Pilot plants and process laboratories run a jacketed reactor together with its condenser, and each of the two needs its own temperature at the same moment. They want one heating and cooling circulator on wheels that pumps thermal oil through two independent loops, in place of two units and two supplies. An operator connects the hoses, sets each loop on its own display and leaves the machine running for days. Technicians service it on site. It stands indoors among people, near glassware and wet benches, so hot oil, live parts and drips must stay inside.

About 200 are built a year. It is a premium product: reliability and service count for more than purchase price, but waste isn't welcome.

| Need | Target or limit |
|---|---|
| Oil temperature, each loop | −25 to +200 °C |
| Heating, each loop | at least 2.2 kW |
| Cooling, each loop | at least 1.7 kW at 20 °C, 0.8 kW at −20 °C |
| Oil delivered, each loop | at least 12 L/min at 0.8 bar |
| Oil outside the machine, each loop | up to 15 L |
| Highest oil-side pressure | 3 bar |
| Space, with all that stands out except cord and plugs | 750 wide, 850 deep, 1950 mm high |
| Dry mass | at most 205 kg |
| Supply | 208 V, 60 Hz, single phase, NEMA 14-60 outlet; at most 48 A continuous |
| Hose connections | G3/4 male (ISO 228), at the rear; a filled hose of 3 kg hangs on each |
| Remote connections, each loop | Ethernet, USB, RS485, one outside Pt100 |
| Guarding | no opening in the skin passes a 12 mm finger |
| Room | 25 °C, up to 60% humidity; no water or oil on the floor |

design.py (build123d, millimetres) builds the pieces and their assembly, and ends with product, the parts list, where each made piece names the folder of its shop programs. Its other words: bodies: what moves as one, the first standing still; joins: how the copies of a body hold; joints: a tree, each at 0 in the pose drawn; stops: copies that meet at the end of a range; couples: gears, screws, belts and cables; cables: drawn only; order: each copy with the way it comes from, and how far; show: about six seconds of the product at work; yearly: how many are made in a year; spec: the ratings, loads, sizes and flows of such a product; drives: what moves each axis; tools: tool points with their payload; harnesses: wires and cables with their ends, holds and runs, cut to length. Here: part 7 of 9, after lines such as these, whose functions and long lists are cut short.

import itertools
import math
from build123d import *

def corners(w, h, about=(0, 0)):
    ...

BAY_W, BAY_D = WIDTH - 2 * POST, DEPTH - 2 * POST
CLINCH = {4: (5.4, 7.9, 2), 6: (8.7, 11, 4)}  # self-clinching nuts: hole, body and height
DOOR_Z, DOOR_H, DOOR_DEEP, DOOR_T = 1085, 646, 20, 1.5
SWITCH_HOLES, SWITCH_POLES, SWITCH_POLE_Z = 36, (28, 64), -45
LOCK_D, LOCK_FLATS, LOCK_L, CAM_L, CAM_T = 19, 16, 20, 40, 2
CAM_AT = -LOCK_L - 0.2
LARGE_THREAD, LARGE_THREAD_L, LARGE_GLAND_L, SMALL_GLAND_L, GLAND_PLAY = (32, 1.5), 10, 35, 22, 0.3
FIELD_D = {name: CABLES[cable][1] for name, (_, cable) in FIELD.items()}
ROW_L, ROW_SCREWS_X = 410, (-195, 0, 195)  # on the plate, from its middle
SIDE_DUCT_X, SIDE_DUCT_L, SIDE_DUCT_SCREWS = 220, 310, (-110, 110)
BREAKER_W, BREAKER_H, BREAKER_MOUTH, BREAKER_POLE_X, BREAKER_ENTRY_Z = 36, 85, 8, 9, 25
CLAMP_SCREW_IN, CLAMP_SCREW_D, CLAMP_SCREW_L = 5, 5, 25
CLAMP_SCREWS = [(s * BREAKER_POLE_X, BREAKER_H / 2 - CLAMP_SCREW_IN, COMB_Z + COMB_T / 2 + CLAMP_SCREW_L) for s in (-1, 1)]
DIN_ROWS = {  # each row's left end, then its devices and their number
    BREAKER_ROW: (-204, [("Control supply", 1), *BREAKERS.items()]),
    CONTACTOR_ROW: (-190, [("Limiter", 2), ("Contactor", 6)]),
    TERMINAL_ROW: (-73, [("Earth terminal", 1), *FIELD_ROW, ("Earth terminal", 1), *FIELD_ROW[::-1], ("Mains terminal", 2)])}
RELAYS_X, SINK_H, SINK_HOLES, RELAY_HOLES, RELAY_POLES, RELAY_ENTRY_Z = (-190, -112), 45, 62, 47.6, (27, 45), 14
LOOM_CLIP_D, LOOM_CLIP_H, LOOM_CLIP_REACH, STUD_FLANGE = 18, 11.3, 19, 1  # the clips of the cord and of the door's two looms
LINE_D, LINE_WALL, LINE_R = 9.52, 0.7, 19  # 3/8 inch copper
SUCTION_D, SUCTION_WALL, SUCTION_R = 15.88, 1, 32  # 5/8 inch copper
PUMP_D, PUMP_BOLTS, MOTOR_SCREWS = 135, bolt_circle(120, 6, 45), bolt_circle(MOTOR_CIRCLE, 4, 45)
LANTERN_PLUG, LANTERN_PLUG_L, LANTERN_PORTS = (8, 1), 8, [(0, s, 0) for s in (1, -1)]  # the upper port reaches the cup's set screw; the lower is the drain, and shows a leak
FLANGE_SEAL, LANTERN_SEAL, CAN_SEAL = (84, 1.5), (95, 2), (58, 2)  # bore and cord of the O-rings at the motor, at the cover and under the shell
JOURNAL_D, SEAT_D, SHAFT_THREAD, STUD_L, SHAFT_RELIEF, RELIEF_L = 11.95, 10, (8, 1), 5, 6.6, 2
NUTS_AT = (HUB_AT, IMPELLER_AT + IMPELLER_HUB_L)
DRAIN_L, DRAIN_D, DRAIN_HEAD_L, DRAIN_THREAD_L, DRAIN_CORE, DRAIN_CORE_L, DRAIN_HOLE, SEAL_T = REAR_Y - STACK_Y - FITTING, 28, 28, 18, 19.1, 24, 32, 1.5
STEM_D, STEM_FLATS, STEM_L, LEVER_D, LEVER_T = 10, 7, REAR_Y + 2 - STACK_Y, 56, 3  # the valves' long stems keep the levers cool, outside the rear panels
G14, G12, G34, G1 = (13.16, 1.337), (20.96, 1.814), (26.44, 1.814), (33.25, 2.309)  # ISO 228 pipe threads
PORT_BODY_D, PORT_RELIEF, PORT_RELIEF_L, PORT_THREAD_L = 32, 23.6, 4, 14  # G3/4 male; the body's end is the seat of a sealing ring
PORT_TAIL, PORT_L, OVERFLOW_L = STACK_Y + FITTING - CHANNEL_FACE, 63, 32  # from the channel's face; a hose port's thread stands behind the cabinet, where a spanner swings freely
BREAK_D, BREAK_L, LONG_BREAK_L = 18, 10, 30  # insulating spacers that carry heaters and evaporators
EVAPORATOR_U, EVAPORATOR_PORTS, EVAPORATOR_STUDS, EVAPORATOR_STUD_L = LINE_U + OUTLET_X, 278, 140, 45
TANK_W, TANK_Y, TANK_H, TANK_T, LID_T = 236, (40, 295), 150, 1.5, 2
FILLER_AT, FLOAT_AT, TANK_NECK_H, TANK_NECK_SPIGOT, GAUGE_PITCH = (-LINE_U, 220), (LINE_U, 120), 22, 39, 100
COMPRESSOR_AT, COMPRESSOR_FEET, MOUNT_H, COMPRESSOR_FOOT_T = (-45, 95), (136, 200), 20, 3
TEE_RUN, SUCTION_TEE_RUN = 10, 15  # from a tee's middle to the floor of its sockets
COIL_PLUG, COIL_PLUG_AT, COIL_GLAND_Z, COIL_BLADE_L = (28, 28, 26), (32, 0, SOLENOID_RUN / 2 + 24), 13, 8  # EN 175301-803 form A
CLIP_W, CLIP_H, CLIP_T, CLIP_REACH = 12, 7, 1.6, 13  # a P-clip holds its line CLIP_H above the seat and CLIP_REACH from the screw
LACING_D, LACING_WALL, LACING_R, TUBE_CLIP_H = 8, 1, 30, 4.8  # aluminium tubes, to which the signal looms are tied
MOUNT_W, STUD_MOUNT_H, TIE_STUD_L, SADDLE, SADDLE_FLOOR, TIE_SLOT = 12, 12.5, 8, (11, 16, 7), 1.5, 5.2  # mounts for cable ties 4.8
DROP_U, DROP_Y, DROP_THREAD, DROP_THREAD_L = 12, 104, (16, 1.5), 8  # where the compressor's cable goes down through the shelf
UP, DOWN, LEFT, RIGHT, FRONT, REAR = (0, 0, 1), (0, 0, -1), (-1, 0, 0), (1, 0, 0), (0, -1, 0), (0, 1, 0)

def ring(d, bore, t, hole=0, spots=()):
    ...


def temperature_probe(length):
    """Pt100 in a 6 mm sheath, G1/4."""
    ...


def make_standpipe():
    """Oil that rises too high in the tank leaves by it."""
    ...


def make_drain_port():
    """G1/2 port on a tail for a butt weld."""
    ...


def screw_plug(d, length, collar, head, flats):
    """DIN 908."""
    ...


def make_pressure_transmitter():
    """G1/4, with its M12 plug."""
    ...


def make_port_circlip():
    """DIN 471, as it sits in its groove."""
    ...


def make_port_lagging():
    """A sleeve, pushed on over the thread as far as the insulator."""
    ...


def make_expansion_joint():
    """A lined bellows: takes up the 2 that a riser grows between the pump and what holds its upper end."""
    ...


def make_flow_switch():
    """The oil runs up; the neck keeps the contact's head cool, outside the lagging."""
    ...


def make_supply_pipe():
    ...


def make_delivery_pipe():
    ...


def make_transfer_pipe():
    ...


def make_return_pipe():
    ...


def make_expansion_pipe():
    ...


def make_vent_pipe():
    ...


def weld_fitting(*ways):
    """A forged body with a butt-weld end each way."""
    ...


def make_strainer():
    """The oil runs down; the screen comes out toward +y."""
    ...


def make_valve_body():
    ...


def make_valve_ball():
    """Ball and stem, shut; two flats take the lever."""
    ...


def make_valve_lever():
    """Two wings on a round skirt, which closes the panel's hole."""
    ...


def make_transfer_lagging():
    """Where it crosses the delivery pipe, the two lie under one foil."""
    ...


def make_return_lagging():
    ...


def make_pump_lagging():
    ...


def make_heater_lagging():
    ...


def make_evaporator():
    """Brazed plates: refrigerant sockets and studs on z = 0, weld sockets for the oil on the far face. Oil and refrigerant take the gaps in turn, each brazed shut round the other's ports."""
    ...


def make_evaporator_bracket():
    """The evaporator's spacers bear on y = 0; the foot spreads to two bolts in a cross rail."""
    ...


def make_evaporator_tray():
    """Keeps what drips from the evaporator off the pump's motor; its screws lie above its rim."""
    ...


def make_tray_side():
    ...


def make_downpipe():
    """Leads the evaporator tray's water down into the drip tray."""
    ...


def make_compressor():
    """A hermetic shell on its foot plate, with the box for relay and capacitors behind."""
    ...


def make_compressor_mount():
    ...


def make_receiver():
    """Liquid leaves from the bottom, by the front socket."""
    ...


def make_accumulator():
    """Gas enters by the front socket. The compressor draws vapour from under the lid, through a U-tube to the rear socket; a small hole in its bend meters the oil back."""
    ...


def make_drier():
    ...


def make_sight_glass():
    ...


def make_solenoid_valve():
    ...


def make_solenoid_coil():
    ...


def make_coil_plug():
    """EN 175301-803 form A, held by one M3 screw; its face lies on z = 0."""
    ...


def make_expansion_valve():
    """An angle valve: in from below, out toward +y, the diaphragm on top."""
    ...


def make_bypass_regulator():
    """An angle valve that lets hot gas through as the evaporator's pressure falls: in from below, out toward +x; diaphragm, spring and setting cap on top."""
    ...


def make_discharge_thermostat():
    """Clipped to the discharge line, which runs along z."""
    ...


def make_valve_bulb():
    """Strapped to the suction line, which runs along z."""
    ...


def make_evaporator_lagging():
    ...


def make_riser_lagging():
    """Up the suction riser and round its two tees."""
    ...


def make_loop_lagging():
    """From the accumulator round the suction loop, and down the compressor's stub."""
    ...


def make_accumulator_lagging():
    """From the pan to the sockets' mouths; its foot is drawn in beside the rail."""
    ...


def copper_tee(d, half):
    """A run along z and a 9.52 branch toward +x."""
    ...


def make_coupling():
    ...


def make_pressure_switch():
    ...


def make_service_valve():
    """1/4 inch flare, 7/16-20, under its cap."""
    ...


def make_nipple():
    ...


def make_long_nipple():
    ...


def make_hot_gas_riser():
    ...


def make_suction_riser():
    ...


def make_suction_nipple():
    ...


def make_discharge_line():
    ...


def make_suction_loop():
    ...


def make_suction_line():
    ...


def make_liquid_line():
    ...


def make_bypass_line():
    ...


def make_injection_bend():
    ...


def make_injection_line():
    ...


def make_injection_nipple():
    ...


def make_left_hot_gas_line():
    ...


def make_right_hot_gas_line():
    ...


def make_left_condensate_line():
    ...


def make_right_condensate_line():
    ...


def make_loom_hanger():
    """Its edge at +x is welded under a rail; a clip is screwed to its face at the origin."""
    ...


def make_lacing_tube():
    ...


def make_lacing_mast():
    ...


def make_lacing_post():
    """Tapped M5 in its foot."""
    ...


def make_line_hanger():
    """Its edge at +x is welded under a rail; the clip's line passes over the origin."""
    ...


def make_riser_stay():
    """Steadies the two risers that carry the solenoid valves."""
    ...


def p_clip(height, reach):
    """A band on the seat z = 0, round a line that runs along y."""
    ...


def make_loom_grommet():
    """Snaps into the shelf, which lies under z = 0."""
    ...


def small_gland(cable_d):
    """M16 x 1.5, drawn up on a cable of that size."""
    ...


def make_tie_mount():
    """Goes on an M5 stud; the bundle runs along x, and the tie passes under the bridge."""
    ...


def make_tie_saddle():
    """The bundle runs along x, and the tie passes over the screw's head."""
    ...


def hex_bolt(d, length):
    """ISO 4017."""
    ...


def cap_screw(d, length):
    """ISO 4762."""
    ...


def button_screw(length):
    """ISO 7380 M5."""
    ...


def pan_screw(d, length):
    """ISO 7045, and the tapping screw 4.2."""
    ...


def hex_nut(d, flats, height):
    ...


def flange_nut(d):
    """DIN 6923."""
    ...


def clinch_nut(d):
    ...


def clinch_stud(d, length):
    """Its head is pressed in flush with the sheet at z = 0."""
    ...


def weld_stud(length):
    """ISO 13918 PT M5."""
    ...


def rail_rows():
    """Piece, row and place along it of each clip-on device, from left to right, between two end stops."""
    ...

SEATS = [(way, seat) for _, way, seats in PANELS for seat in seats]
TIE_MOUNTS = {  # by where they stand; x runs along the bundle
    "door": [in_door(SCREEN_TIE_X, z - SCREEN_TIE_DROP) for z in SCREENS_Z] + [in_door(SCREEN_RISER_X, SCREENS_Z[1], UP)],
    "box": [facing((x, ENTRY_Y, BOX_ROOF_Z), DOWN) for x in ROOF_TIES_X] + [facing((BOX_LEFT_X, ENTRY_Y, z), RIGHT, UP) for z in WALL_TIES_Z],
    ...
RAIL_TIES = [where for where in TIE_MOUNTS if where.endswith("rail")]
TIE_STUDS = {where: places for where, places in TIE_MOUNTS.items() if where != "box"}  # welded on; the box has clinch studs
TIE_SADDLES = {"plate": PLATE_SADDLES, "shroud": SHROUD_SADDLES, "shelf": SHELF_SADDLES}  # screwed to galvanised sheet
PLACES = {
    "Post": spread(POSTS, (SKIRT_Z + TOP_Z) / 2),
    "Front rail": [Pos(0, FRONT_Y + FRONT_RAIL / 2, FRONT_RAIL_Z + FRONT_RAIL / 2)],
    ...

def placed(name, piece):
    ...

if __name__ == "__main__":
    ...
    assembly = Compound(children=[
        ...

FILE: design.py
        *placed("Port circlip", make_port_circlip()),  # Port circlip
        *placed("Insulator screw", cap_screw(4, 20)),  # Insulator screw
        *placed("Insulator nut", clinch_nut(4)),  # Insulator nut
        *placed("Delivery pipe", make_delivery_pipe()),  # Delivery pipe
        *placed("Transfer pipe", make_transfer_pipe()),  # Transfer pipe
        *placed("Supply pipe", make_supply_pipe()),  # Supply pipe
        *placed("Return pipe", make_return_pipe()),  # Return pipe
        *placed("Expansion pipe", make_expansion_pipe()),  # Expansion pipe
        *placed("Vent pipe", make_vent_pipe()),  # Vent pipe
        *placed("Overflow pipe", make_expansion_pipe()),  # Overflow pipe
        *placed("Standpipe", make_standpipe()),  # Standpipe
        *placed("Drain port", make_drain_port()),  # Drain port
        *placed("Drain plug", screw_plug(G12[0], 14, 26, 4, 10)),  # Drain plug
        *placed("Drain seal", ring(26, 21.2, SEAL_T)),  # Drain seal
        *placed("Weld elbow", weld_fitting(UP, REAR)),  # Weld elbow
        *placed("Weld tee", weld_fitting(UP, DOWN, FRONT)),  # Weld tee
        *placed("Weld cross", weld_fitting(UP, DOWN, FRONT, REAR)),  # Weld cross
        *placed("Strainer", make_strainer()),  # Strainer
        *placed("Expansion joint", make_expansion_joint()),  # Expansion joint
        *placed("Flow switch", make_flow_switch()),  # Flow switch
        *placed("Valve body", make_valve_body()),  # Valve body
        *placed("Valve ball", make_valve_ball()),  # Valve ball
        *placed("Valve lever", make_valve_lever()),  # Valve lever
        *placed("Lever nut", hex_nut(6, 10, 3)),  # Lever nut
        *placed("Line sensor", temperature_probe(50)),  # Line sensor
        *placed("Pressure transmitter", make_pressure_transmitter()),  # Pressure transmitter
        *placed("Evaporator", make_evaporator()),  # Evaporator
        *placed("Evaporator bracket", make_evaporator_bracket()),  # Evaporator bracket
        *placed("Evaporator spacer", ring(BREAK_D, 6.5, LONG_BREAK_L)),  # Evaporator spacer
        *placed("Evaporator tray", make_evaporator_tray()),  # Evaporator tray
        *placed("Tray side", make_tray_side()),  # Tray side
        *placed("Tray screw", pan_screw(4, 10)),  # Tray screw
        *placed("Tray nut", clinch_nut(4)),  # Tray nut
        *placed("Downpipe", make_downpipe()),  # Downpipe
        *placed("Evaporator nut", flange_nut(6)),  # Evaporator nut
        *placed("Bracket bolt", hex_bolt(6, 45)),  # Bracket bolt
        *placed("Bracket nut", flange_nut(6)),  # Bracket nut
        *placed("Evaporator lagging", make_evaporator_lagging()),  # Evaporator lagging
        *placed("Heater lagging", make_heater_lagging()),  # Heater lagging
        *placed("Pump lagging", make_pump_lagging()),  # Pump lagging
        *placed("Transfer lagging", make_transfer_lagging()),  # Transfer lagging
        *placed("Return lagging", make_return_lagging()),  # Return lagging
        *placed("Port lagging", make_port_lagging()),  # Port lagging
        *placed("Riser lagging", make_riser_lagging()),  # Riser lagging
        *placed("Accumulator lagging", make_accumulator_lagging()),  # Accumulator lagging
        *placed("Loop lagging", make_loop_lagging()),  # Loop lagging
        *placed("Compressor", make_compressor()),  # Compressor
        *placed("Compressor mount", make_compressor_mount()),  # Compressor mount
        *placed("Mount bolt", hex_bolt(8, 10)),  # Mount bolt
        *placed("Mount nut", flange_nut(8)),  # Mount nut
        *placed("Receiver", make_receiver()),  # Receiver
        *placed("Accumulator", make_accumulator()),  # Accumulator
        *placed("Vessel nut", flange_nut(8)),  # Vessel nut
        *placed("Drier", make_drier()),  # Drier
        *placed("Sight glass", make_sight_glass()),  # Sight glass
        *placed("Solenoid valve", make_solenoid_valve()),  # Solenoid valve
        *placed("Solenoid coil", make_solenoid_coil()),  # Solenoid coil
        *placed("Coil plug", make_coil_plug()),  # Coil plug
        *placed("Plug screw", pan_screw(3, 30)),  # Plug screw
        *placed("Expansion valve", make_expansion_valve()),  # Expansion valve
        *placed("Injection valve", make_expansion_valve()),  # Injection valve
        *placed("Bypass regulator", make_bypass_regulator()),  # Bypass regulator
        *placed("Valve bulb", make_valve_bulb()),  # Valve bulb
        *placed("Copper tee", copper_tee(LINE_D, TEE_RUN)),  # Copper tee
        *placed("Suction tee", copper_tee(SUCTION_D, SUCTION_TEE_RUN)),  # Suction tee
        *placed("Coupling", make_coupling()),  # Coupling
        *placed("High pressure switch", make_pressure_switch()),  # High pressure switch
        *placed("Low pressure switch", make_pressure_switch()),  # Low pressure switch
        *placed("Discharge thermostat", make_discharge_thermostat()),  # Discharge thermostat
        *placed("Service valve", make_service_valve()),  # Service valve
        *placed("Nipple", make_nipple()),  # Nipple
        *placed("Long nipple", make_long_nipple()),  # Long nipple
        *placed("Hot gas riser", make_hot_gas_riser()),  # Hot gas riser
        *placed("Suction riser", make_suction_riser()),  # Suction riser
        *placed("Suction nipple", make_suction_nipple()),  # Suction nipple
        *placed("Discharge line", make_discharge_line()),  # Discharge line
        *placed("Suction loop", make_suction_loop()),  # Suction loop
        *placed("Suction line", make_suction_line()),  # Suction line
        *placed("Liquid line", make_liquid_line()),  # Liquid line
        *placed("Bypass line", make_bypass_line()),  # Bypass line
        *placed("Injection bend", make_injection_bend()),  # Injection bend
        *placed("Injection line", make_injection_line()),  # Injection line
        *placed("Injection nipple", make_injection_nipple()),  # Injection nipple
        *placed("Left hot gas line", make_left_hot_gas_line()),  # Left hot gas line
        *placed("Right hot gas line", make_right_hot_gas_line()),  # Right hot gas line
        *placed("Left condensate line", make_left_condensate_line()),  # Left condensate line
        *placed("Right condensate line", make_right_condensate_line()),  # Right condensate line
        *placed("Loom hanger", make_loom_hanger()),  # Loom hanger
        *placed("Loom grommet", make_loom_grommet()),  # Loom grommet
        *placed("Lacing tube", make_lacing_tube()),  # Lacing tube
        *placed("Lacing mast", make_lacing_mast()),  # Lacing mast
        *placed("Lacing post", make_lacing_post()),  # Lacing post
        *placed("Post screw", button_screw(12)),  # Post screw
        *placed("Tube clip", p_clip(TUBE_CLIP_H, CLIP_REACH)),  # Tube clip
        *placed("Mast stud", weld_stud(10)),  # Mast stud
        *placed("Mast nut", flange_nut(5)),  # Mast nut
        *placed("Tie stud", weld_stud(TIE_STUD_L)),  # Tie stud
        *placed("Tie mount", make_tie_mount()),  # Tie mount
        *placed("Tie saddle", make_tie_saddle()),  # Tie saddle
        *placed("Saddle screw", pan_screw(4.2, 9.5)),  # Saddle screw
        *placed("Shelf gland", small_gland(FIELD_D["compressor"])),  # Shelf gland
        *placed("Shelf gland nut", hex_nut(DROP_THREAD[0], 22, 5)),  # Shelf gland nut
        *placed("Riser stay", make_riser_stay()),  # Riser stay
        *placed("Stay screw", pan_screw(4.2, 9.5)),  # Stay screw
        *placed("Line hanger", make_line_hanger()),  # Line hanger
        *placed("Line clip", p_clip(CLIP_H, CLIP_REACH)),  # Line clip
        *placed("Clip liner", ring(2 * CLIP_H - CLIP_T, LINE_D, CLIP_W)),  # Clip liner
        *placed("Clip screw", pan_screw(4.2, 9.5)),  # Clip screw
        *placed("Clip stud", clinch_stud(5, 10)),  # Clip stud
        *placed("Clip nut", hex_nut(5, 8, 4.7)),  # Clip nut
    ])


# ======== The product

COARSE = {3: 0.5, 4: 0.7, 5: 0.8, 6: 1, 8: 1.25}


def thread(male, size, z0, z1, at=(0, 0)):
    d, pitch = size if isinstance(size, tuple) else (size, COARSE[size])
    return {"male": male, "d": d, "pitch": pitch, "from": [*at, z0], "to": [*at, z1]}


def made(folder, material, finish, *threads):
    return {"folder": folder, "material": material, "finish": finish, **({"threads": threads} if threads else {})}


def bought(name, material, finish, grams, *threads):
    return {"bought": name, "material": material, "finish": finish, "grams": grams, **({"threads": threads} if threads else {})}


STAINLESS, WETTED, GALVANISED = ("stainless steel 304", "stainless"), ("stainless steel 316", "stainless"), ("galvanised steel DX51D", "zinc steel")
BARE_COPPER, BRASS, ZINC, GRAPHITE = ("copper", "copper"), ("brass", "brass"), ("zinc steel", "zinc steel"), ("graphite", "dark grey paint")
SWITCHGEAR = ("PA6-GF30 V0", "light grey plastic")
O_RING, FKM = "O-ring {} x {}, low-temperature FKM, -40 to 225 C", ("rubber FKM", "black rubber")
LAGGING = ("glass-wool lagging mat, 64 kg/m3, 250 C, under a sealed aluminium vapour barrier", "glass-fibre felt", "aluminium")
FOAM_TAPE = ("closed-cell foam insulating tape", "foam", "black rubber")
CASTOR, BRAKE_CASTOR = "black swivel castor, 75 x 32 nylon, plate 100 x 85, 100 high, 160 kg", "black swivel castor with brake, 75 x 32 nylon, plate 100 x 85, 100 high, 160 kg"
SCREEN = "touch panel 7 inch, cut-out 215 x 152, 24 V 5 W"
MAIN_SWITCH = "rotary main switch 63 A 400 V, 2 positions 0-1, 2-pole, plate 52 x 52"
LOCK = "cam lock 19 x 20, cam 40, 2 keys, keyed alike"
COMB_BUSBAR = "insulated pin busbar for 8 breakers, 2-pole, 10 mm2 63 A"
BREAKER_THREADS = [thread(False, CLAMP_SCREW_D, z, BREAKER_ENTRY_Z + BREAKER_MOUTH / 2, (x, y)) for x, y, z in CLAMP_SCREWS]
LOAD_TERMINAL, SIGNAL_TERMINAL = "three-level rail terminal with earth foot, 2.5 mm2 24 A", "two-level rail terminal, 2.5 mm2 24 A"
SENSOR_TERMINAL = "four-level rail terminal with earth foot for the screen, 2.5 mm2 24 A"
MAINS_TERMINAL, EARTH_TERMINAL = "rail terminal with screw clamps, 16 mm2 76 A", "rail earth terminal with screw clamps, 16 mm2"
GLAND = "dome-top cable gland M32 x 1.5 with locknut, cable 13 to 20 mm"
DATA_GLAND = "dome-top cable gland M32 x 1.5 with slit insert for six cables 4 to 5 mm"
DUCT, SIDE_DUCT = (f"slotted wiring duct 25 x 60 with cover, {length} long" for length in (ROW_L, SIDE_DUCT_L))
FAN = "axial fan 300 with external-rotor motor, wall plate and guard, 208 V 90 W, 1550 rpm, 1200 m3/h"
PANEL_FAN = "axial fan 92 x 92 x 25 with impedance-protected shaded-pole motor, 208 V 12 W, 3000 rpm, 58 m3/h"
MOTOR = "IEC capacitor motor 63 B34, 208 V 250 W, 3400 rpm, IP55, with shaft seal and thermal protector"
BALL_VALVE = "ball valve DN 15, weld ends, extended stem, lever, 230 C"
GAUGE = "oil level gauge 100 mm centres, G1/4"
P_CLIP = "P-clip 9.5 mm, band 12 wide, rubber-lined steel, M5"
LOOM_CLIP = f"long-leg P-clip {LOOM_CLIP_D} mm, screw {LOOM_CLIP_REACH} from its middle, band 12 wide, rubber-lined steel, M5"
SHELF_GLAND = "dome-top cable gland M16 x 1.5 with locknut, cable 5 to 10 mm"
SMALL_GLAND = bought(SHELF_GLAND, "PA6", "grey plastic", 7, thread(True, DROP_THREAD, 0, -DROP_THREAD_L))
SMALL_GLAND_NUT = bought(SHELF_GLAND, "PA6", "grey plastic", 1.3, thread(False, DROP_THREAD, 0, 5))
HOOD_GLAND = "brass cable gland M16 x 1.5 with locknut and silicone seals, IP68, 200 C, cable 5 to 10 mm"
STUD_M5 = bought("weld stud M5 x 10, ISO 13918 PT, stainless", *STAINLESS, 1.4, thread(True, 5, 1, 10))
HARD_STAINLESS = ("precipitation-hardened stainless steel A286", "stainless")
HARD_CLINCH_M4 = bought("hardened self-clinching nut M4, for stainless sheet", *HARD_STAINLESS, 0.65, thread(False, 4, CLINCH[4][2], -0.9))
NUT_M5 = bought("serrated flange nut M5, class 8, zinc plated, DIN 6923", *ZINC, 2.1, thread(False, 5, 0, 5))
NUT_M6 = bought("serrated flange nut M6, class 8, zinc plated, DIN 6923", *ZINC, 3.8, thread(False, 6, 0, 6))
STAINLESS_NUT_M6 = bought("serrated flange nut M6, stainless A2, DIN 6923", *STAINLESS, 3.8, thread(False, 6, 0, 6))
NUT_M8 = bought("serrated flange nut M8, class 8, zinc plated, DIN 6923", *ZINC, 7.9, thread(False, 8, 0, 8))

PIECES = {
    "Post": made("post", *STAINLESS),
    "Front rail": made("front_rail", *STAINLESS),
    "Cross rail": made("cross_rail", *STAINLESS),
    "Side rail": made("side_rail", *STAINLESS),
    "Rail sleeve": made("rail_sleeve", *STAINLESS),
    "Port channel": made("port_channel", *STAINLESS),
    "Panel tab": made("panel_tab", *STAINLESS),
    "Panel boss": made("panel_boss", *STAINLESS),
    "Leaf stud": STUD_M5,
    "Base pan": made("base_pan", "mild steel S235", "black paint"),
    "Shelf": made("shelf", *GALVANISED),
    "Pan bolt": {"bought": "ISO4017 M6x45"},
    "Pan nut": NUT_M6,
    "Shelf bolt": {"bought": "ISO4017 M6x45"},
    "Shelf nut": NUT_M6,
    "Castor plate": bought(CASTOR, *ZINC, 295),
    "Castor fork": bought(CASTOR, "zinc steel", "black paint", 293),
    "Castor wheel": bought(CASTOR, "PA6", "black plastic", 101),
    "Brake castor plate": bought(BRAKE_CASTOR, *ZINC, 295),
    "Brake castor fork": bought(BRAKE_CASTOR, "zinc steel", "black paint", 343),
    "Brake castor wheel": bought(BRAKE_CASTOR, "PA6", "black plastic", 101),
    "Castor pedal": bought(BRAKE_CASTOR, "zinc steel", "black paint", 58),
    "Castor bolt": {"bought": "ISO4017 M8x14"},
    "Castor stud": {"bought": "STUD M8x15"},
    "Castor nut": {"bought": "ISO4032 M8"},
    "Drip tray": made("drip_tray", *STAINLESS),
    "Tray end": made("tray_end", *STAINLESS),
    "Tray runner": made("tray_runner", *STAINLESS),
    "Grille panel": made("grille_panel", *STAINLESS),
    "Rear grille": made("rear_grille", *STAINLESS),
    "Left panel": made("left_panel", *STAINLESS),
    "Right panel": made("right_panel", *STAINLESS),
    "Upper side panel": made("upper_side_panel", *STAINLESS),
    "Intake panel": made("intake_panel", *STAINLESS),
    "Intake gasket": made("intake_gasket", "foam", "black rubber"),
    "Intake filter": bought("flat snap-in filter grille with mat, 145 x 145, cut-out 125, IP54", "ABS V0", "light grey plastic", 120),
    "Rear panel": made("rear_panel", *STAINLESS),
    "Top cover": made("top_cover", *STAINLESS),
    "Panel screw": {"bought": "ISO7380 M5x10", "finish": "stainless"},
    "Data sockets": bought("covered panel sockets USB, RS485 and Ethernet", "PA6", "black plastic", 140),
    "Probe sockets": bought("covered panel sockets for two Pt100 probes", "PA6", "black plastic", 60),
    "Socket screw": {"bought": "TAPPING 4.2x9.5", "finish": "blackened steel"},
    "Door": made("door", *STAINLESS),
    "Door gasket": made("door_gasket", "foam", "black rubber"),
    "Hinge pin": made("hinge_pin", *STAINLESS),
    "Hinge sleeve": made("hinge_sleeve", *STAINLESS),
    "Hinge gusset": made("hinge_gusset", *STAINLESS),
    "Hinge leaf": made("hinge_leaf", *STAINLESS),
    "Leaf nut": NUT_M5,
    "Earth stud": bought("weld stud M5 x 12, ISO 13918 PT, stainless", *STAINLESS, 1.7, thread(True, 5, 1, 12)),
    "Earth seat nut": {"bought": "ISO4035 M5", "finish": "stainless"},
    "Earth lug": bought("crimp ring terminal M5 for 16 mm2, tinned", "copper", "nickel", 3.6),
    "Heater earth lug": bought("crimp ring terminal M5 for 2.5 mm2, nickel plated, 340 C", "copper", "nickel", 1.2),
    "Earth nut": NUT_M5,
    "Screen housing": bought(SCREEN, "PC-ABS V0", "#62667a plastic", 750),
    "Screen glass": bought(SCREEN, "glass", "#7d8494 paint", 50),
    "Screen clamp": bought("screw clamp for a touch panel", *ZINC, 8),
    "Switch plate": bought(MAIN_SWITCH, "ABS", "#f2c43a plastic", 16),
    "Switch body": bought(MAIN_SWITCH, "PA6", "black plastic", 210, *[thread(False, 4, -DOOR_T, -DOOR_T - 12, at) for at in corners(SWITCH_HOLES, SWITCH_HOLES)]),
    "Switch knob": bought(MAIN_SWITCH, "PA6", "#7a1420 plastic", 20),

    "Switch screw": {"bought": "ISO7045 M4x12"},
    "Lock barrel": bought(LOCK, "zinc die-cast", "chrome", 20.8, thread(True, (LOCK_D, 1), 0, -LOCK_L)),
    "Lock plug": bought(LOCK, "zinc die-cast", "chrome", 18, thread(False, 4, CAM_AT - CAM_T + 0.2, CAM_AT - CAM_T + 8)),
    "Lock cam": bought(LOCK, *ZINC, 10),
    "Cam screw": {"bought": "ISO7045 M4x6"},
    "Lock nut": bought(LOCK, *ZINC, 3.2, thread(False, (LOCK_D, 1), 0, 3)),
    "Key": bought(LOCK, "brass", "nickel", 7),
    "Key ring": bought("split key ring 24", "spring steel", "nickel", 1.4),
    "Switch tongue": bought("angled tongue for a safety door switch", *STAINLESS, 22),
    "Tongue stud": STUD_M5,
    "Tongue nut": NUT_M5,
    "Loom bracket": made("loom_bracket", *GALVANISED),
    "Bracket stud": bought("hardened flush-head self-clinching stud M5 x 10, for stainless sheet", *HARD_STAINLESS, 1.5, thread(True, 5, 2, 10)),
    "Loom stud": STUD_M5,
    "Loom nut": NUT_M5,
    "Loom screw": {"bought": "TAPPING 4.2x9.5"},
    "Loom clip": {**bought(LOOM_CLIP, *ZINC, 7.3), "flexible": True},
    "Loom clip liner": bought(LOOM_CLIP, "rubber EPDM", "black rubber", 1.6),
    "Electrical box": made("electrical_box", *STAINLESS),
    "Box bolt": {"bought": "ISO4017 M6x45"},
    "Box nut": NUT_M6,
    "Box shim": bought("stainless shim washers 6.4 x 24 x 0.5, stacked to fit", *STAINLESS, 10),
    "Box fan": bought(PANEL_FAN, "die-cast aluminium", "black paint", 167),
    "Box fan rotor": bought(PANEL_FAN, "steel hub with PA6 blades", "dark grey plastic", 103),
    "Box fan screw": {"bought": "ISO7045 M4x30"},
    "Box fan nut": HARD_CLINCH_M4,
    "Box gland": SMALL_GLAND,
    "Box gland nut": SMALL_GLAND_NUT,
    "Intake duct": made("intake_duct", "aluminium 5052-H32", "aluminium"),
    "Door switch": bought("tongue-operated safety switch for a hinged door, 31 x 96, two break contacts 24 V 3 A", "PA6-GF30", "red plastic", 110),
    "Door switch screw": {"bought": "ISO7045 M4x35"},
    "Door switch nut": HARD_CLINCH_M4,
    "Cable gland": bought(GLAND, "PA6", "grey plastic", 32, thread(True, LARGE_THREAD, 0, -LARGE_THREAD_L)),
    "Data gland": bought(DATA_GLAND, "PA6", "grey plastic", 24, thread(True, LARGE_THREAD, 0, -LARGE_THREAD_L)),
    "Data gland insert": bought(DATA_GLAND, "rubber NBR", "black rubber", 6),
    "Entry plate": bought("snap-in cable entry plate for a 112 x 36 cut-out, 18 membranes for 3 to 10 mm, with strain relief, IP54", "PA6 V0", "grey plastic", 32),
    "Gland nut": bought(GLAND, "PA6", "grey plastic", 5.5, thread(False, LARGE_THREAD, 0, 7)),
    "Mains plug": bought("mains plug NEMA 14-60P, 250 V 60 A, with earth pin and cord grip", "PA6 V0", "black plastic", 240),
    "Mounting plate": made("mounting_plate", *GALVANISED),
    "Plate screw": {"bought": "ISO7380 M5x10"},
    "Device rail": bought("top-hat rail 35 x 7.5, EN 60715, 410 long", *ZINC, 150),
    "Terminal rail": bought("top-hat rail 35 x 7.5, EN 60715, 300 long", *ZINC, 109),
    "Wire duct": bought(DUCT, "PVC", "grey plastic", 98),
    "Duct cover": bought(DUCT, "PVC", "grey plastic", 30),
    "Side duct": bought(SIDE_DUCT, "PVC", "grey plastic", 72),
    "Side duct cover": bought(SIDE_DUCT, "PVC", "grey plastic", 23),
    "Rail screw": {"bought": "TAPPING 4.2x9.5"},
    "Main breaker": bought("circuit breaker 2-pole C60 400 V", *SWITCHGEAR, 230, *BREAKER_THREADS),
    "Load breaker": bought("circuit breaker with 30 mA residual-current trip (RCBO) 2-pole C16 240 V", *SWITCHGEAR, 200, *BREAKER_THREADS),
    "Light breaker": bought("circuit breaker 2-pole C4 400 V", *SWITCHGEAR, 136, *BREAKER_THREADS),
    "Pump overload": bought("overload circuit breaker 2-pole K3 400 V", *SWITCHGEAR, 136, *BREAKER_THREADS),
    "Compressor overload": bought("overload circuit breaker 2-pole K10 400 V", *SWITCHGEAR, 136, *BREAKER_THREADS),
    "Busbar comb": bought(COMB_BUSBAR, *BARE_COPPER, 30),
    "Busbar cover": bought(COMB_BUSBAR, "PC-ABS V0", "light grey plastic", 18),
    "Busbar screw": bought("terminal screw M5 x 25, comes in its breaker", *ZINC, 3.5, thread(True, CLAMP_SCREW_D, 0, -CLAMP_SCREW_L)),
    "Contactor": bought("contactor 3-pole 25 A, coil 24 V DC", SWITCHGEAR[0], "dark grey plastic", 254),
    "Control supply": bought("rail power supply 24 V 6.25 A 150 W", SWITCHGEAR[0], "#5b6f8c plastic", 310),
    "Limiter": bought("safety temperature limiter for Pt100, 24 V, manual reset", SWITCHGEAR[0], "#e0b030 plastic", 220),
    "Terminal": bought(LOAD_TERMINAL, *SWITCHGEAR, 20),
    "Terminal earth bar": bought(LOAD_TERMINAL, *BARE_COPPER, 3.7),
    "Terminal bar": bought(LOAD_TERMINAL, *BARE_COPPER, 3),
    "Signal terminal": bought(SIGNAL_TERMINAL, *SWITCHGEAR, 17),
    "Signal bar": bought(SIGNAL_TERMINAL, *BARE_COPPER, 3),
    "Sensor terminal": bought(SENSOR_TERMINAL, *SWITCHGEAR, 20),
    "Screen bar": bought(SENSOR_TERMINAL, *BARE_COPPER, 3.7),
    "Sensor bar": bought(SENSOR_TERMINAL, *BARE_COPPER, 3),
    "Mains terminal": bought(MAINS_TERMINAL, *SWITCHGEAR, 14),
    "Mains bar": bought(MAINS_TERMINAL, *BARE_COPPER, 7.6),
    "Earth terminal": bought(EARTH_TERMINAL, SWITCHGEAR[0], "#7fb030 plastic", 14),
    "Earth bar": bought(EARTH_TERMINAL, *BARE_COPPER, 8.9),
    "End stop": bought("screw end clamp for a 35 mm rail", *SWITCHGEAR, 9),
    "Relay sink": bought("heat sink for a solid state relay, 2.5 K/W", "aluminium 6063-T6", "aluminium", 200, *[thread(False, 4, SINK_H, SINK_H - 12, (0, s * RELAY_HOLES / 2)) for s in (-1, 1)]),
    "Heater relay": bought("touch-safe solid state relay 25 A 240 V, control 24 V DC", "PBT-GF30 V0", "black plastic", 103),
    "Relay screw": {"bought": "ISO7045 M4x12"},
    "Controller board": made("controller_board", "FR4", "#1f6b3a plastic"),
    "Board standoff": {"bought": "STANDOFF M3x12"},
    "Board screw": {"bought": "ISO7045 M3x6"},
    "Fin pack": made("fin_pack", "aluminium 1050-H14", "aluminium"),
    "Hairpin": made("hairpin", *BARE_COPPER),
    "Return bend": made("return_bend", *BARE_COPPER),
    "Right end plate": made("right_end_plate", *GALVANISED),
    "Left end plate": made("left_end_plate", *GALVANISED),
    "Coil foot": made("coil_foot", *GALVANISED),
    "Coil top": made("coil_top", *GALVANISED),
    "Fan shroud": made("fan_shroud", *GALVANISED),
    "Shroud divider": made("shroud_divider", *GALVANISED),
    "Divider screw": {"bought": "TAPPING 4.2x9.5"},
    "Casing screw": {"bought": "TAPPING 4.2x9.5"},
    "Coil bolt": {"bought": "ISO4017 M6x45"},
    "Coil nut": NUT_M6,
    "Coil lug": made("coil_lug", *STAINLESS),
    "Coil tie": made("coil_tie", *GALVANISED),
    "Tie screw": {"bought": "TAPPING 4.2x9.5"},
    "Tie bolt": {"bought": "ISO4017 M6x16"},
    "Tie nut": NUT_M6,
    "Fan motor": bought(FAN, "steel", "black paint", 2350),
    "Fan rotor": bought(FAN, "steel", "black paint", 1100),
    "Clinch nut": {"bought": "CLINCH M6"},
    "Fan bolt": {"bought": "ISO4017 M6x12"},
    "Pump motor": bought(MOTOR, "aluminium", "#3a5f8a paint", 3200, *[thread(False, 5, 0, -9, at) for at in MOTOR_SCREWS]),
    "Motor shaft": bought(MOTOR, "steel", "steel", 1250),
    "Motor key": bought("parallel key 4 x 4 x 16, DIN 6885 A", "steel C45", "steel", 1.9),
    "Motor bolt": {"bought": "ISO4017 M6x20"},
    "Motor nut": NUT_M6,
    "Lantern": made("lantern", *STAINLESS),
    "Lantern screw": {"bought": "ISO4762 M5x16"},
    "Flange seal": bought(O_RING.format(*FLANGE_SEAL), *FKM, 0.9),
    "Lantern seal": bought(O_RING.format(*LANTERN_SEAL), *FKM, 1.8),
    "Lantern plug": bought("taper screw plug DIN 909 M8 x 1, hexagon head, stainless, coated with sealant", *STAINLESS, 4.6, thread(True, LANTERN_PLUG, 0, -LANTERN_PLUG_L)),
    "Magnet cup": made("magnet_cup", "steel C45", "zinc steel"),
    "Outer magnets": bought("samarium-cobalt ring magnet 64 x 53 x 20, 8 poles, two flats outside", "samarium cobalt", "dark grey paint", 160),
    "Set screw": {"bought": "ISO4026 M4x6"},
    "Containment shell": made("containment_shell", *WETTED),
    "Shell ring": made("shell_ring", *STAINLESS),
    "Shell gasket": bought(O_RING.format(*CAN_SEAL), *FKM, 1.1),
    "Shell screw": {"bought": "ISO4762 M4x12"},
    "Pump cover": made("pump_cover", *WETTED),
    "Pump bush": bought("silicon carbide flanged bush 12 x 18 x 12", "silicon carbide", "dark grey paint", 6.5),
    "Tolerance ring": bought("tolerance ring 18 x 20 x 8, waved stainless spring strip, 250 C", "stainless spring steel 301", "stainless", 1),
    "Pump shaft": made("pump_shaft", "stainless steel 420", "stainless", *[thread(True, SHAFT_THREAD, nut, nut + out * STUD_L) for out, nut in zip((-1, 1), NUTS_AT)]),
    "Thrust washer": bought("hardened and lapped stainless thrust washer 10 x 24 x 1", "stainless steel 440C", "stainless", 2.9),
    "Shaft key": bought("parallel key 3 x 3 x 8, DIN 6885 A, stainless", *STAINLESS, 0.5),
    "Shaft nut": bought("thin all-metal lock nut M8 x 1, stainless", *WETTED, 3, thread(False, SHAFT_THREAD, 0, 4)),
    "Rotor hub": made("rotor_hub", "stainless steel 430", "stainless"),
    "Inner magnets": bought("samarium-cobalt ring magnet 45 x 36 x 20, 8 poles, two flats in the bore", "samarium cobalt", "dark grey paint", 99),
    "Rotor sleeve": made("rotor_sleeve", *WETTED),
    "Impeller": made("impeller", *WETTED),
    "Impeller shroud": made("impeller_shroud", *WETTED),
    "Wear ring": made("wear_ring", "bronze CuAl10", "bronze"),
    "Pump casing": made("pump_casing", *WETTED),
    "Casing gasket": bought("graphite gasket 113 x 104 x 1", *GRAPHITE, 1.6),
    "Casing bolt": {"bought": "ISO4762 M6x30"},
    "Heater shell": made("heater_shell", *STAINLESS),
    "Heater cap": made("heater_cap", *STAINLESS),
    "Heater flange": made("heater_flange", *STAINLESS),
    "Heater gasket": bought("graphite gasket with a stainless insert 101 x 91 x 1.5", *GRAPHITE, 4),
    "Element flange": made("element_flange", *STAINLESS),
    "Heating element": bought("tubular heating element 208 V 833 W, oil, U 22 x 400", *STAINLESS, 170),
    "Heater baffle": made("heater_baffle", *STAINLESS),
    "Tie rod": made("tie_rod", *STAINLESS),
    "Limit sensor": bought("tip-sensing temperature probe Pt100, 6 mm, in a sliding compression fitting G1/4, cable, 400 C", *STAINLESS, 45, thread(True, G14, 0, -12)),
    "Flange bolt": {"bought": "ISO4017 M6x20"},
    "Terminal hood": made("terminal_hood", *STAINLESS),
    "Hood gasket": made("hood_gasket", "silicone", "#a8452c plastic"),
    "Hood gland": bought(HOOD_GLAND, "brass", "nickel", 22, thread(True, DROP_THREAD, 0, -DROP_THREAD_L)),
    "Hood gland nut": bought(HOOD_GLAND, "brass", "nickel", 3, thread(False, DROP_THREAD, 0, 3)),
    "Hood screw": {"bought": "ISO7045 M4x8", "finish": "stainless"},
    "Heater bolt": {"bought": "ISO4017 M6x25", "material": "stainless steel 304", "finish": "stainless"},
    "Heater nut": STAINLESS_NUT_M6,
    "Insulating spacer": bought("heat-insulating spacer 6.5 x 18 x 10, glass-silicone laminate, 250 C", "glass-silicone laminate", "white plastic", 4),
    "Heater drain": bought("screw drain plug G1/4 with metal cone seat and 10 mm hose nozzle, stainless", *STAINLESS, 36, thread(True, G14, 0, -12)),
    "Sealing ring": bought("flat sealing ring DIN 7603 for G1/4, 13.5 x 18 x 1.5, copper", *BARE_COPPER, 1.5),
    "Tank trough": made("tank_trough", *STAINLESS),
    "Tank end": made("tank_end", *STAINLESS),
    "Tank lid": made("tank_lid", *STAINLESS),
    "Tank neck": made("tank_neck", *STAINLESS, thread(False, G1, TANK_NECK_H, -LID_T)),
    "Filler well": made("filler_well", *STAINLESS),
    "Filler cap": bought("filler cap with breather G1", "PA6-GF30", "light grey plastic", 45, thread(True, G1, 0, -14)),
    "Float switch": bought("float switch G1, stem 160, opens at low level, 24 V 1 A", *STAINLESS, 210, thread(True, G1, 0, -14)),
    "Level gauge": bought(GAUGE, "aluminium", "aluminium", 130),
    "Tank thermostat": bought("screw-in thermostat G1/4, opens at 80 C, cable, 24 V 1 A", *STAINLESS, 45, thread(True, G14, 0, -12)),
    "Vent nozzle": made("vent_nozzle", *STAINLESS),
    "Gauge bolt": bought(GAUGE, *STAINLESS, 40, thread(True, G14, -20, -32)),
    "Tank bolt": {"bought": "ISO4017 M6x45"},
    "Tank nut": NUT_M6,
    "Weld stub": made("weld_stub", *STAINLESS),
    "Sensor boss": made("sensor_boss", *STAINLESS),
    "Hose port": made("hose_port", *STAINLESS, thread(True, G34, PORT_L - PORT_THREAD_L, PORT_L)),
    "Overflow port": made("overflow_port", *STAINLESS, thread(True, G34, OVERFLOW_L - PORT_THREAD_L, OVERFLOW_L)),
    "Port insulator": made("port_insulator", "PEEK", "#b9a98a plastic"),
    "Port collar": bought("support washer DIN 988 32 x 45 x 2.5, stainless", *STAINLESS, 15),
    "Port circlip": {**bought("shaft circlip DIN 471 32 x 1.5, groove 30.3 x 1.6, stainless", "stainless spring steel 301", "stainless", 3.5), "flexible": True},
    "Insulator screw": {"bought": "ISO4762 M4x20", "finish": "stainless"},
    "Insulator nut": HARD_CLINCH_M4,
    "Delivery pipe": made("delivery_pipe", *STAINLESS),
    "Transfer pipe": made("transfer_pipe", *STAINLESS),
    "Supply pipe": made("supply_pipe", *STAINLESS),
    "Return pipe": made("return_pipe", *STAINLESS),
    "Expansion pipe": made("expansion_pipe", *STAINLESS),
    "Vent pipe": made("vent_pipe", *STAINLESS),
    "Overflow pipe": made("expansion_pipe", *STAINLESS),
    "Standpipe": made("standpipe", *STAINLESS),
    "Drain port": made("drain_port", *STAINLESS, thread(False, G12, DRAIN_L, DRAIN_L - DRAIN_THREAD_L)),
    "Drain plug": bought("screw plug DIN908 G1/2, steel, hexagon socket 10", *ZINC, 46.4, thread(True, G12, 0, -14)),
    "Drain seal": bought("flat sealing ring DIN 7603 21 x 26 x 1.5, copper", *BARE_COPPER, 2.4),
    "Weld elbow": bought("butt-weld elbow 18 x 1.5", *STAINLESS, 55),
    "Weld tee": bought("butt-weld tee 18 x 1.5", *STAINLESS, 60),
    "Weld cross": bought("butt-weld cross 18 x 1.5", *STAINLESS, 65),
    "Strainer": bought("Y strainer DN 15, weld ends, mesh 0.8", *STAINLESS, 330),
    "Expansion joint": bought("stainless axial expansion joint DN 15 with liner, weld ends, +-6 mm, 10 bar, 400 C", *STAINLESS, 70),
    "Flow switch": bought("paddle flow switch DN 15, weld ends, opens under 6 L/min, 250 C, contact 24 V 1 A", *STAINLESS, 280),
    "Valve body": bought(BALL_VALVE, *STAINLESS, 340),
    "Valve ball": bought(BALL_VALVE, *STAINLESS, 90, thread(True, 6, STEM_L + LEVER_T - 0.3, STEM_L + LEVER_T + 5)),
    "Valve lever": bought(BALL_VALVE, *STAINLESS, 30),
    "Lever nut": {"bought": "ISO4035 M6", "finish": "stainless"},
    "Line sensor": bought("temperature probe Pt100, 6 x 50, G1/4, cable, 400 C", *STAINLESS, 45, thread(True, G14, 0, -12)),
    "Pressure transmitter": bought("pressure transmitter G1/4, 0 to 10 bar, 4-20 mA, M12", *STAINLESS, 64, thread(True, G14, 0, -12)),
    "Evaporator": bought("brazed plate heat exchanger 76 x 310, 30 plates, braze sockets and weld stubs", *WETTED, 3400, *[thread(True, 6, 0, -EVAPORATOR_STUD_L, (0, s * EVAPORATOR_STUDS / 2)) for s in (-1, 1)]),
    "Evaporator bracket": made("evaporator_bracket", *GALVANISED),
    "Evaporator spacer": bought("heat-insulating spacer 6.5 x 18 x 30, glass-silicone laminate, 250 C", "glass-silicone laminate", "white plastic", 12),
    "Evaporator tray": made("evaporator_tray", *STAINLESS),
    "Tray side": made("tray_side", *STAINLESS),
    "Tray screw": {"bought": "ISO7045 M4x10"},
    "Tray nut": {"bought": "CLINCH M4"},
    "Downpipe": made("downpipe", *STAINLESS),
    "Evaporator nut": NUT_M6,
    "Bracket bolt": {"bought": "ISO4017 M6x45"},
    "Bracket nut": NUT_M6,
    "Evaporator lagging": bought(*LAGGING, 440),
    "Heater lagging": bought(*LAGGING, 285),
    "Pump lagging": bought(*LAGGING, 200),
    "Transfer lagging": bought(*LAGGING, 145),
    "Return lagging": bought(*LAGGING, 215),
    "Port lagging": bought(*LAGGING, 7),
    "Riser lagging": bought(*FOAM_TAPE, 26),
    "Accumulator lagging": bought(*FOAM_TAPE, 42),
    "Loop lagging": bought(*FOAM_TAPE, 47),
    "Compressor": bought("hermetic compressor R404A, 208 V 60 Hz 1200 W, with start box and thermal protector", "steel, with copper stubs", "black paint", 18000),
    "Compressor mount": bought("rubber compressor mount 30 x 20, M8 stud and tapped hole", "rubber", "black rubber", 45, thread(False, 8, 0, 9), thread(True, 8, MOUNT_H, MOUNT_H + 20)),
    "Mount bolt": {"bought": "ISO4017 M8x10"},
    "Mount nut": NUT_M8,
    "Receiver": bought("liquid receiver 0.8 L, 3/8 sockets, 33 bar", "steel, with copper stubs", "black paint", 1000, thread(True, 8, 0, -14)),
    "Accumulator": bought("suction accumulator 0.8 L with U-tube, 5/8 sockets", "steel, with copper stubs", "black paint", 1050, thread(True, 8, 0, -14)),
    "Vessel nut": NUT_M8,
    "Drier": bought("filter drier, 3/8 sockets", "steel, with copper stubs", "black paint", 280),
    "Sight glass": bought("refrigerant sight glass, 3/8 sockets", *BRASS, 110),
    "Solenoid valve": bought("refrigerant solenoid valve, 3/8 sockets, closed at rest", *BRASS, 150),
    "Solenoid coil": bought("clip-on solenoid coil 24 V DC 10 W", "PBT-GF30 V0", "#27408b plastic", 170, thread(False, 3, COIL_PLUG_AT[2], COIL_PLUG_AT[2] - 6, COIL_PLUG_AT[:2])),
    "Coil plug": bought("valve connector EN 175301-803 form A, with gasket and M16 gland, IP65, 125 C", "PA6-GF30", "black plastic", 22),
    "Plug screw": {"bought": "ISO7045 M3x30"},
    "Expansion valve": bought("thermostatic expansion valve R404A 2.5 kW, 5 K superheat, pressure limit (MOP) -10 C, 3/8 sockets", *BRASS, 260),
    "Injection valve": bought("thermostatic desuperheating valve R404A 2 kW, 20 K superheat, 3/8 sockets", *BRASS, 260),
    "Bypass regulator": bought("hot-gas bypass regulator R404A, 0.2 to 6 bar, angle body, 3/8 sockets", *BRASS, 380),
    "Valve bulb": bought("sensing bulb of a thermostatic valve, with its strap clip", *BARE_COPPER, 30),
    "Copper tee": bought("copper braze tee 3/8", *BARE_COPPER, 18),
    "Suction tee": bought("copper braze tee 5/8 x 5/8 x 3/8", *BARE_COPPER, 42),
    "Coupling": bought("copper braze coupling 3/8", *BARE_COPPER, 6),
    "High pressure switch": bought("pressure switch, opens at 28 bar, 3/8 tail, 24 V", *BRASS, 60),
    "Low pressure switch": bought("pressure switch, opens under 0.5 bar, 3/8 tail, 24 V", *BRASS, 60),
    "Discharge thermostat": bought("discharge line thermostat with its clip, opens at 125 C, 24 V", *STAINLESS, 25),
    "Service valve": bought("service valve 1/4 flare, 3/8 tail, with cap", *BRASS, 30),
    "Nipple": made("nipple", *BARE_COPPER),
    "Long nipple": made("long_nipple", *BARE_COPPER),
    "Hot gas riser": made("hot_gas_riser", *BARE_COPPER),
    "Suction riser": made("suction_riser", *BARE_COPPER),
    "Suction nipple": made("suction_nipple", *BARE_COPPER),
    "Discharge line": made("discharge_line", *BARE_COPPER),
    "Suction loop": made("suction_loop", *BARE_COPPER),
    "Suction line": made("suction_line", *BARE_COPPER),
    "Liquid line": made("liquid_line", *BARE_COPPER),
    "Bypass line": made("bypass_line", *BARE_COPPER),
    "Injection bend": made("injection_bend", *BARE_COPPER),
    "Injection line": made("injection_line", *BARE_COPPER),
    "Injection nipple": made("injection_nipple", *BARE_COPPER),
    "Left hot gas line": made("left_hot_gas_line", *BARE_COPPER),
    "Right hot gas line": made("right_hot_gas_line", *BARE_COPPER),
    "Left condensate line": made("left_condensate_line", *BARE_COPPER),
    "Right condensate line": made("right_condensate_line", *BARE_COPPER),
    "Loom hanger": made("loom_hanger", *STAINLESS),
    "Loom grommet": bought("snap-in rubber grommet for a 12 mm hole, bore 8, 2 mm panel", "rubber", "black rubber", 0.9),
    "Lacing tube": made("lacing_tube", "aluminium 5052-H32", "aluminium"),
    "Lacing mast": made("lacing_mast", "aluminium 5052-H32", "aluminium"),
    "Lacing post": made("lacing_post", "aluminium 6061-T6", "aluminium"),
    "Post screw": {"bought": "ISO7380 M5x12"},
    "Tube clip": {**bought("P-clip 8 mm, band 12 wide, plain steel, M5", *ZINC, 3.6), "flexible": True},
    "Mast stud": STUD_M5,
    "Mast nut": NUT_M5,
    "Tie stud": bought("weld stud M5 x 8, ISO 13918 PT, stainless", *STAINLESS, 1.2, thread(True, 5, 1, TIE_STUD_L)),
    "Tie mount": bought("cable tie mount for an M5 stud, heat-stabilised, 125 C", "PA6", "black plastic", 1.6, thread(False, 5, STUD_FLANGE + 0.2, TIE_STUD_L + 1)),
    "Tie saddle": bought("screw-down cable tie saddle 16 x 11, heat-stabilised, 125 C", "PA6", "black plastic", 0.8),
    "Saddle screw": {"bought": "TAPPING 4.2x9.5"},
    "Shelf gland": SMALL_GLAND,
    "Shelf gland nut": SMALL_GLAND_NUT,
    "Riser stay": made("riser_stay", *GALVANISED),
    "Stay screw": {"bought": "TAPPING 4.2x9.5"},
    "Line hanger": made("line_hanger", *STAINLESS),
    "Line clip": {**bought(P_CLIP, *ZINC, 5), "flexible": True},
    "Clip liner": bought(P_CLIP, "rubber NBR", "black rubber", 0.8),
    "Clip screw": {"bought": "TAPPING 4.2x9.5"},
    "Clip stud": {"bought": "STUD M5x10"},
    "Clip nut": {"bought": "ISO4032 M5"},
}

SIDES = ("left", "right")
LAGGED = {  # what each lagging is stuck to
    "Evaporator": ["Evaporator", "Suction line", "Expansion valve", "Injection valve"], "Heater": ["Heater shell", "Supply pipe"], "Pump": ["Pump casing", "Pump cover", "Flow switch", "Delivery pipe"],
    "Transfer": ["Transfer pipe"], "Return": ["Return pipe", "Strainer", "Drain port"], "Riser": ["Suction riser", "Suction line"], "Accumulator": ["Accumulator"], "Loop": ["Suction loop"]}


def every(*pieces):
    return [f"{piece}-{k + 1}" for piece in pieces for k in range(len(PLACES[piece]))]


def own(c, *pieces):
    """The copies that belong to circuit c."""
    return [f"{piece}-{c * (len(PLACES[piece]) // 2) + k + 1}" for piece in pieces for k in range(len(PLACES[piece]) // 2)]


def one(c, piece, k=0):
    return own(c, piece)[k]


def tie_points(piece, *where):
    """The tie studs, mounts or saddles that stand there."""
    places = {"Tie stud": TIE_STUDS, "Tie mount": TIE_MOUNTS, "Tie saddle": TIE_SADDLES}[piece]
    return [copy for copy, name in zip(every(piece), [name for name in places for _ in places[name]]) if name in where]


def earthing(k):
    return [copies[k] for copies in (every("Earth stud"), every("Earth seat nut"), every("Earth lug", "Heater earth lug"), every("Earth nut"))]


def place_of(copy):
    piece, _, number = copy.rpartition("-")
    return PLACES[piece][int(number) - 1]


def origin_of(copy):
    return place_of(copy).position


def axis_of(copy):
    return [round(v, 6) for v in Plane(place_of(copy)).z_dir]


def nearest(copy, others, count=1):
    return sorted(others, key=lambda other: (origin_of(other) - origin_of(copy)).length)[:count]


def rail_at(point):
    """The rail whose middle line passes nearest; cross rails end at the side rails."""
    kinds = [("Side rail", REAR)] + [("Cross rail", RIGHT)] * (abs(point.X) < BAY_W / 2)
    lines = {rail: Axis(origin_of(rail), way) for piece, way in kinds for rail in every(piece)}
    return min(lines, key=lambda rail: (point - lines[rail].position).cross(lines[rail].direction).length)


def chain(kind, *copies):
    return [[a, b, kind] for a, b in zip(copies, copies[1:])]


def onto(kind, host, copies):
    return [[copy, host, kind] for copy in copies]


def rail_devices():
    """Each clip-on device's copy, and its rail."""
    left = {piece: iter(every(piece)) for piece, _, _ in rail_rows()}
    rails = dict(zip(DIN_ROWS, every("Device rail", "Terminal rail")))
    return [(next(left[piece]), rails[row]) for piece, row, _ in rail_rows()]


def frame_joins():
    """TIG welds; the studs are welded by capacitor discharge."""
    posts, tabs, bosses = every("Post"), every("Panel tab"), every("Panel boss")
    joins = []
    for rail in every("Front rail", "Port channel", "Side rail", "Cross rail"):
        inner = rail.startswith("Cross") and abs(origin_of(rail).Y) < BAY_D / 2
        joins += onto("weld", rail, nearest(rail, every("Side rail") if inner else posts, 2))
    joins += [[copy, rail_at(origin_of(copy)), "weld"] for copy in every("Line hanger", "Loom hanger", "Mast stud") + tie_points("Tie stud", *RAIL_TIES) + ["Loom stud-3"]]
    joins += [[lug, *nearest(lug, posts), "weld"] for lug in every("Coil lug", "Tray runner")]
    joins += onto("weld", "Post-1", tie_points("Tie stud", "post"))
    for tab, boss in zip(tabs, bosses):
        joins += chain("weld", boss, tab, *nearest(tab, posts))
    joins += [[boss, *nearest(boss, every("Side rail")), "weld"] for boss in bosses[len(tabs):len(SEATS)]]
    joins += onto("weld", "Electrical box-1", bosses[len(SEATS):])
    joins += [[stud, *nearest(stud, every("Cross rail")), "weld"] for stud in every("Leaf stud")]
    joins += [[stud, host, "weld"] for stud, host in zip(every("Earth stud"), ("Door-1", "Electrical box-1", "Front rail-1", *every("Element flange")))]
    joins += [["Hinge pin-1", "Front rail-1", "weld"], ["Hinge pin-2", "Hinge leaf-1", "weld"], *onto("weld", "Door-1", every("Hinge sleeve", "Hinge gusset"))]
    joins += [[gusset, sleeve, "weld"] for gusset, sleeve in zip(every("Hinge gusset"), every("Hinge sleeve"))]
    joins += [["Door gasket-1", "Door-1", "glue"], ["Key-2", "Key ring-1", "linked"], *[[*own(c, "Screen glass", "Screen housing"), "glue"] for c in (0, 1)]]
    joins += [*onto("weld", "Door-1", every("Tongue stud") + every("Loom stud")[:2] + tie_points("Tie stud", "door")), *onto("snap", "Electrical box-1", every("Entry plate")), *onto("snap", "Shelf-1", every("Loom grommet"))]
    joins += [["Intake filter-1", "Intake panel-1", "snap"], ["Intake gasket-1", "Intake panel-1", "glue"], *onto("press", "Electrical box-1", every("Door switch nut", "Box fan nut", "Bracket stud"))]
    joins += [*onto("press", "Base pan-1", every("Castor stud")), *onto("press", "Port channel-1", every("Insulator nut")), *onto("press", "Shelf-1", every("Clip stud"))]
    joins += [*onto("weld", "Drip tray-1", every("Tray end")), *[["Drip tray-1", runner, "rests"] for runner in every("Tray runner")]]
    joins += [[clamp, *nearest(clamp, every("Screen housing")), "clamp"] for clamp in every("Screen clamp")]
    joins += [[copy, rail, "clamp" if copy.startswith("End stop") else "snap"] for copy, rail in rail_devices()]
    return joins + onto("press", "Mounting plate-1", every("Board standoff")) + onto("press", "Fan shroud-1", every("Clinch nut"))
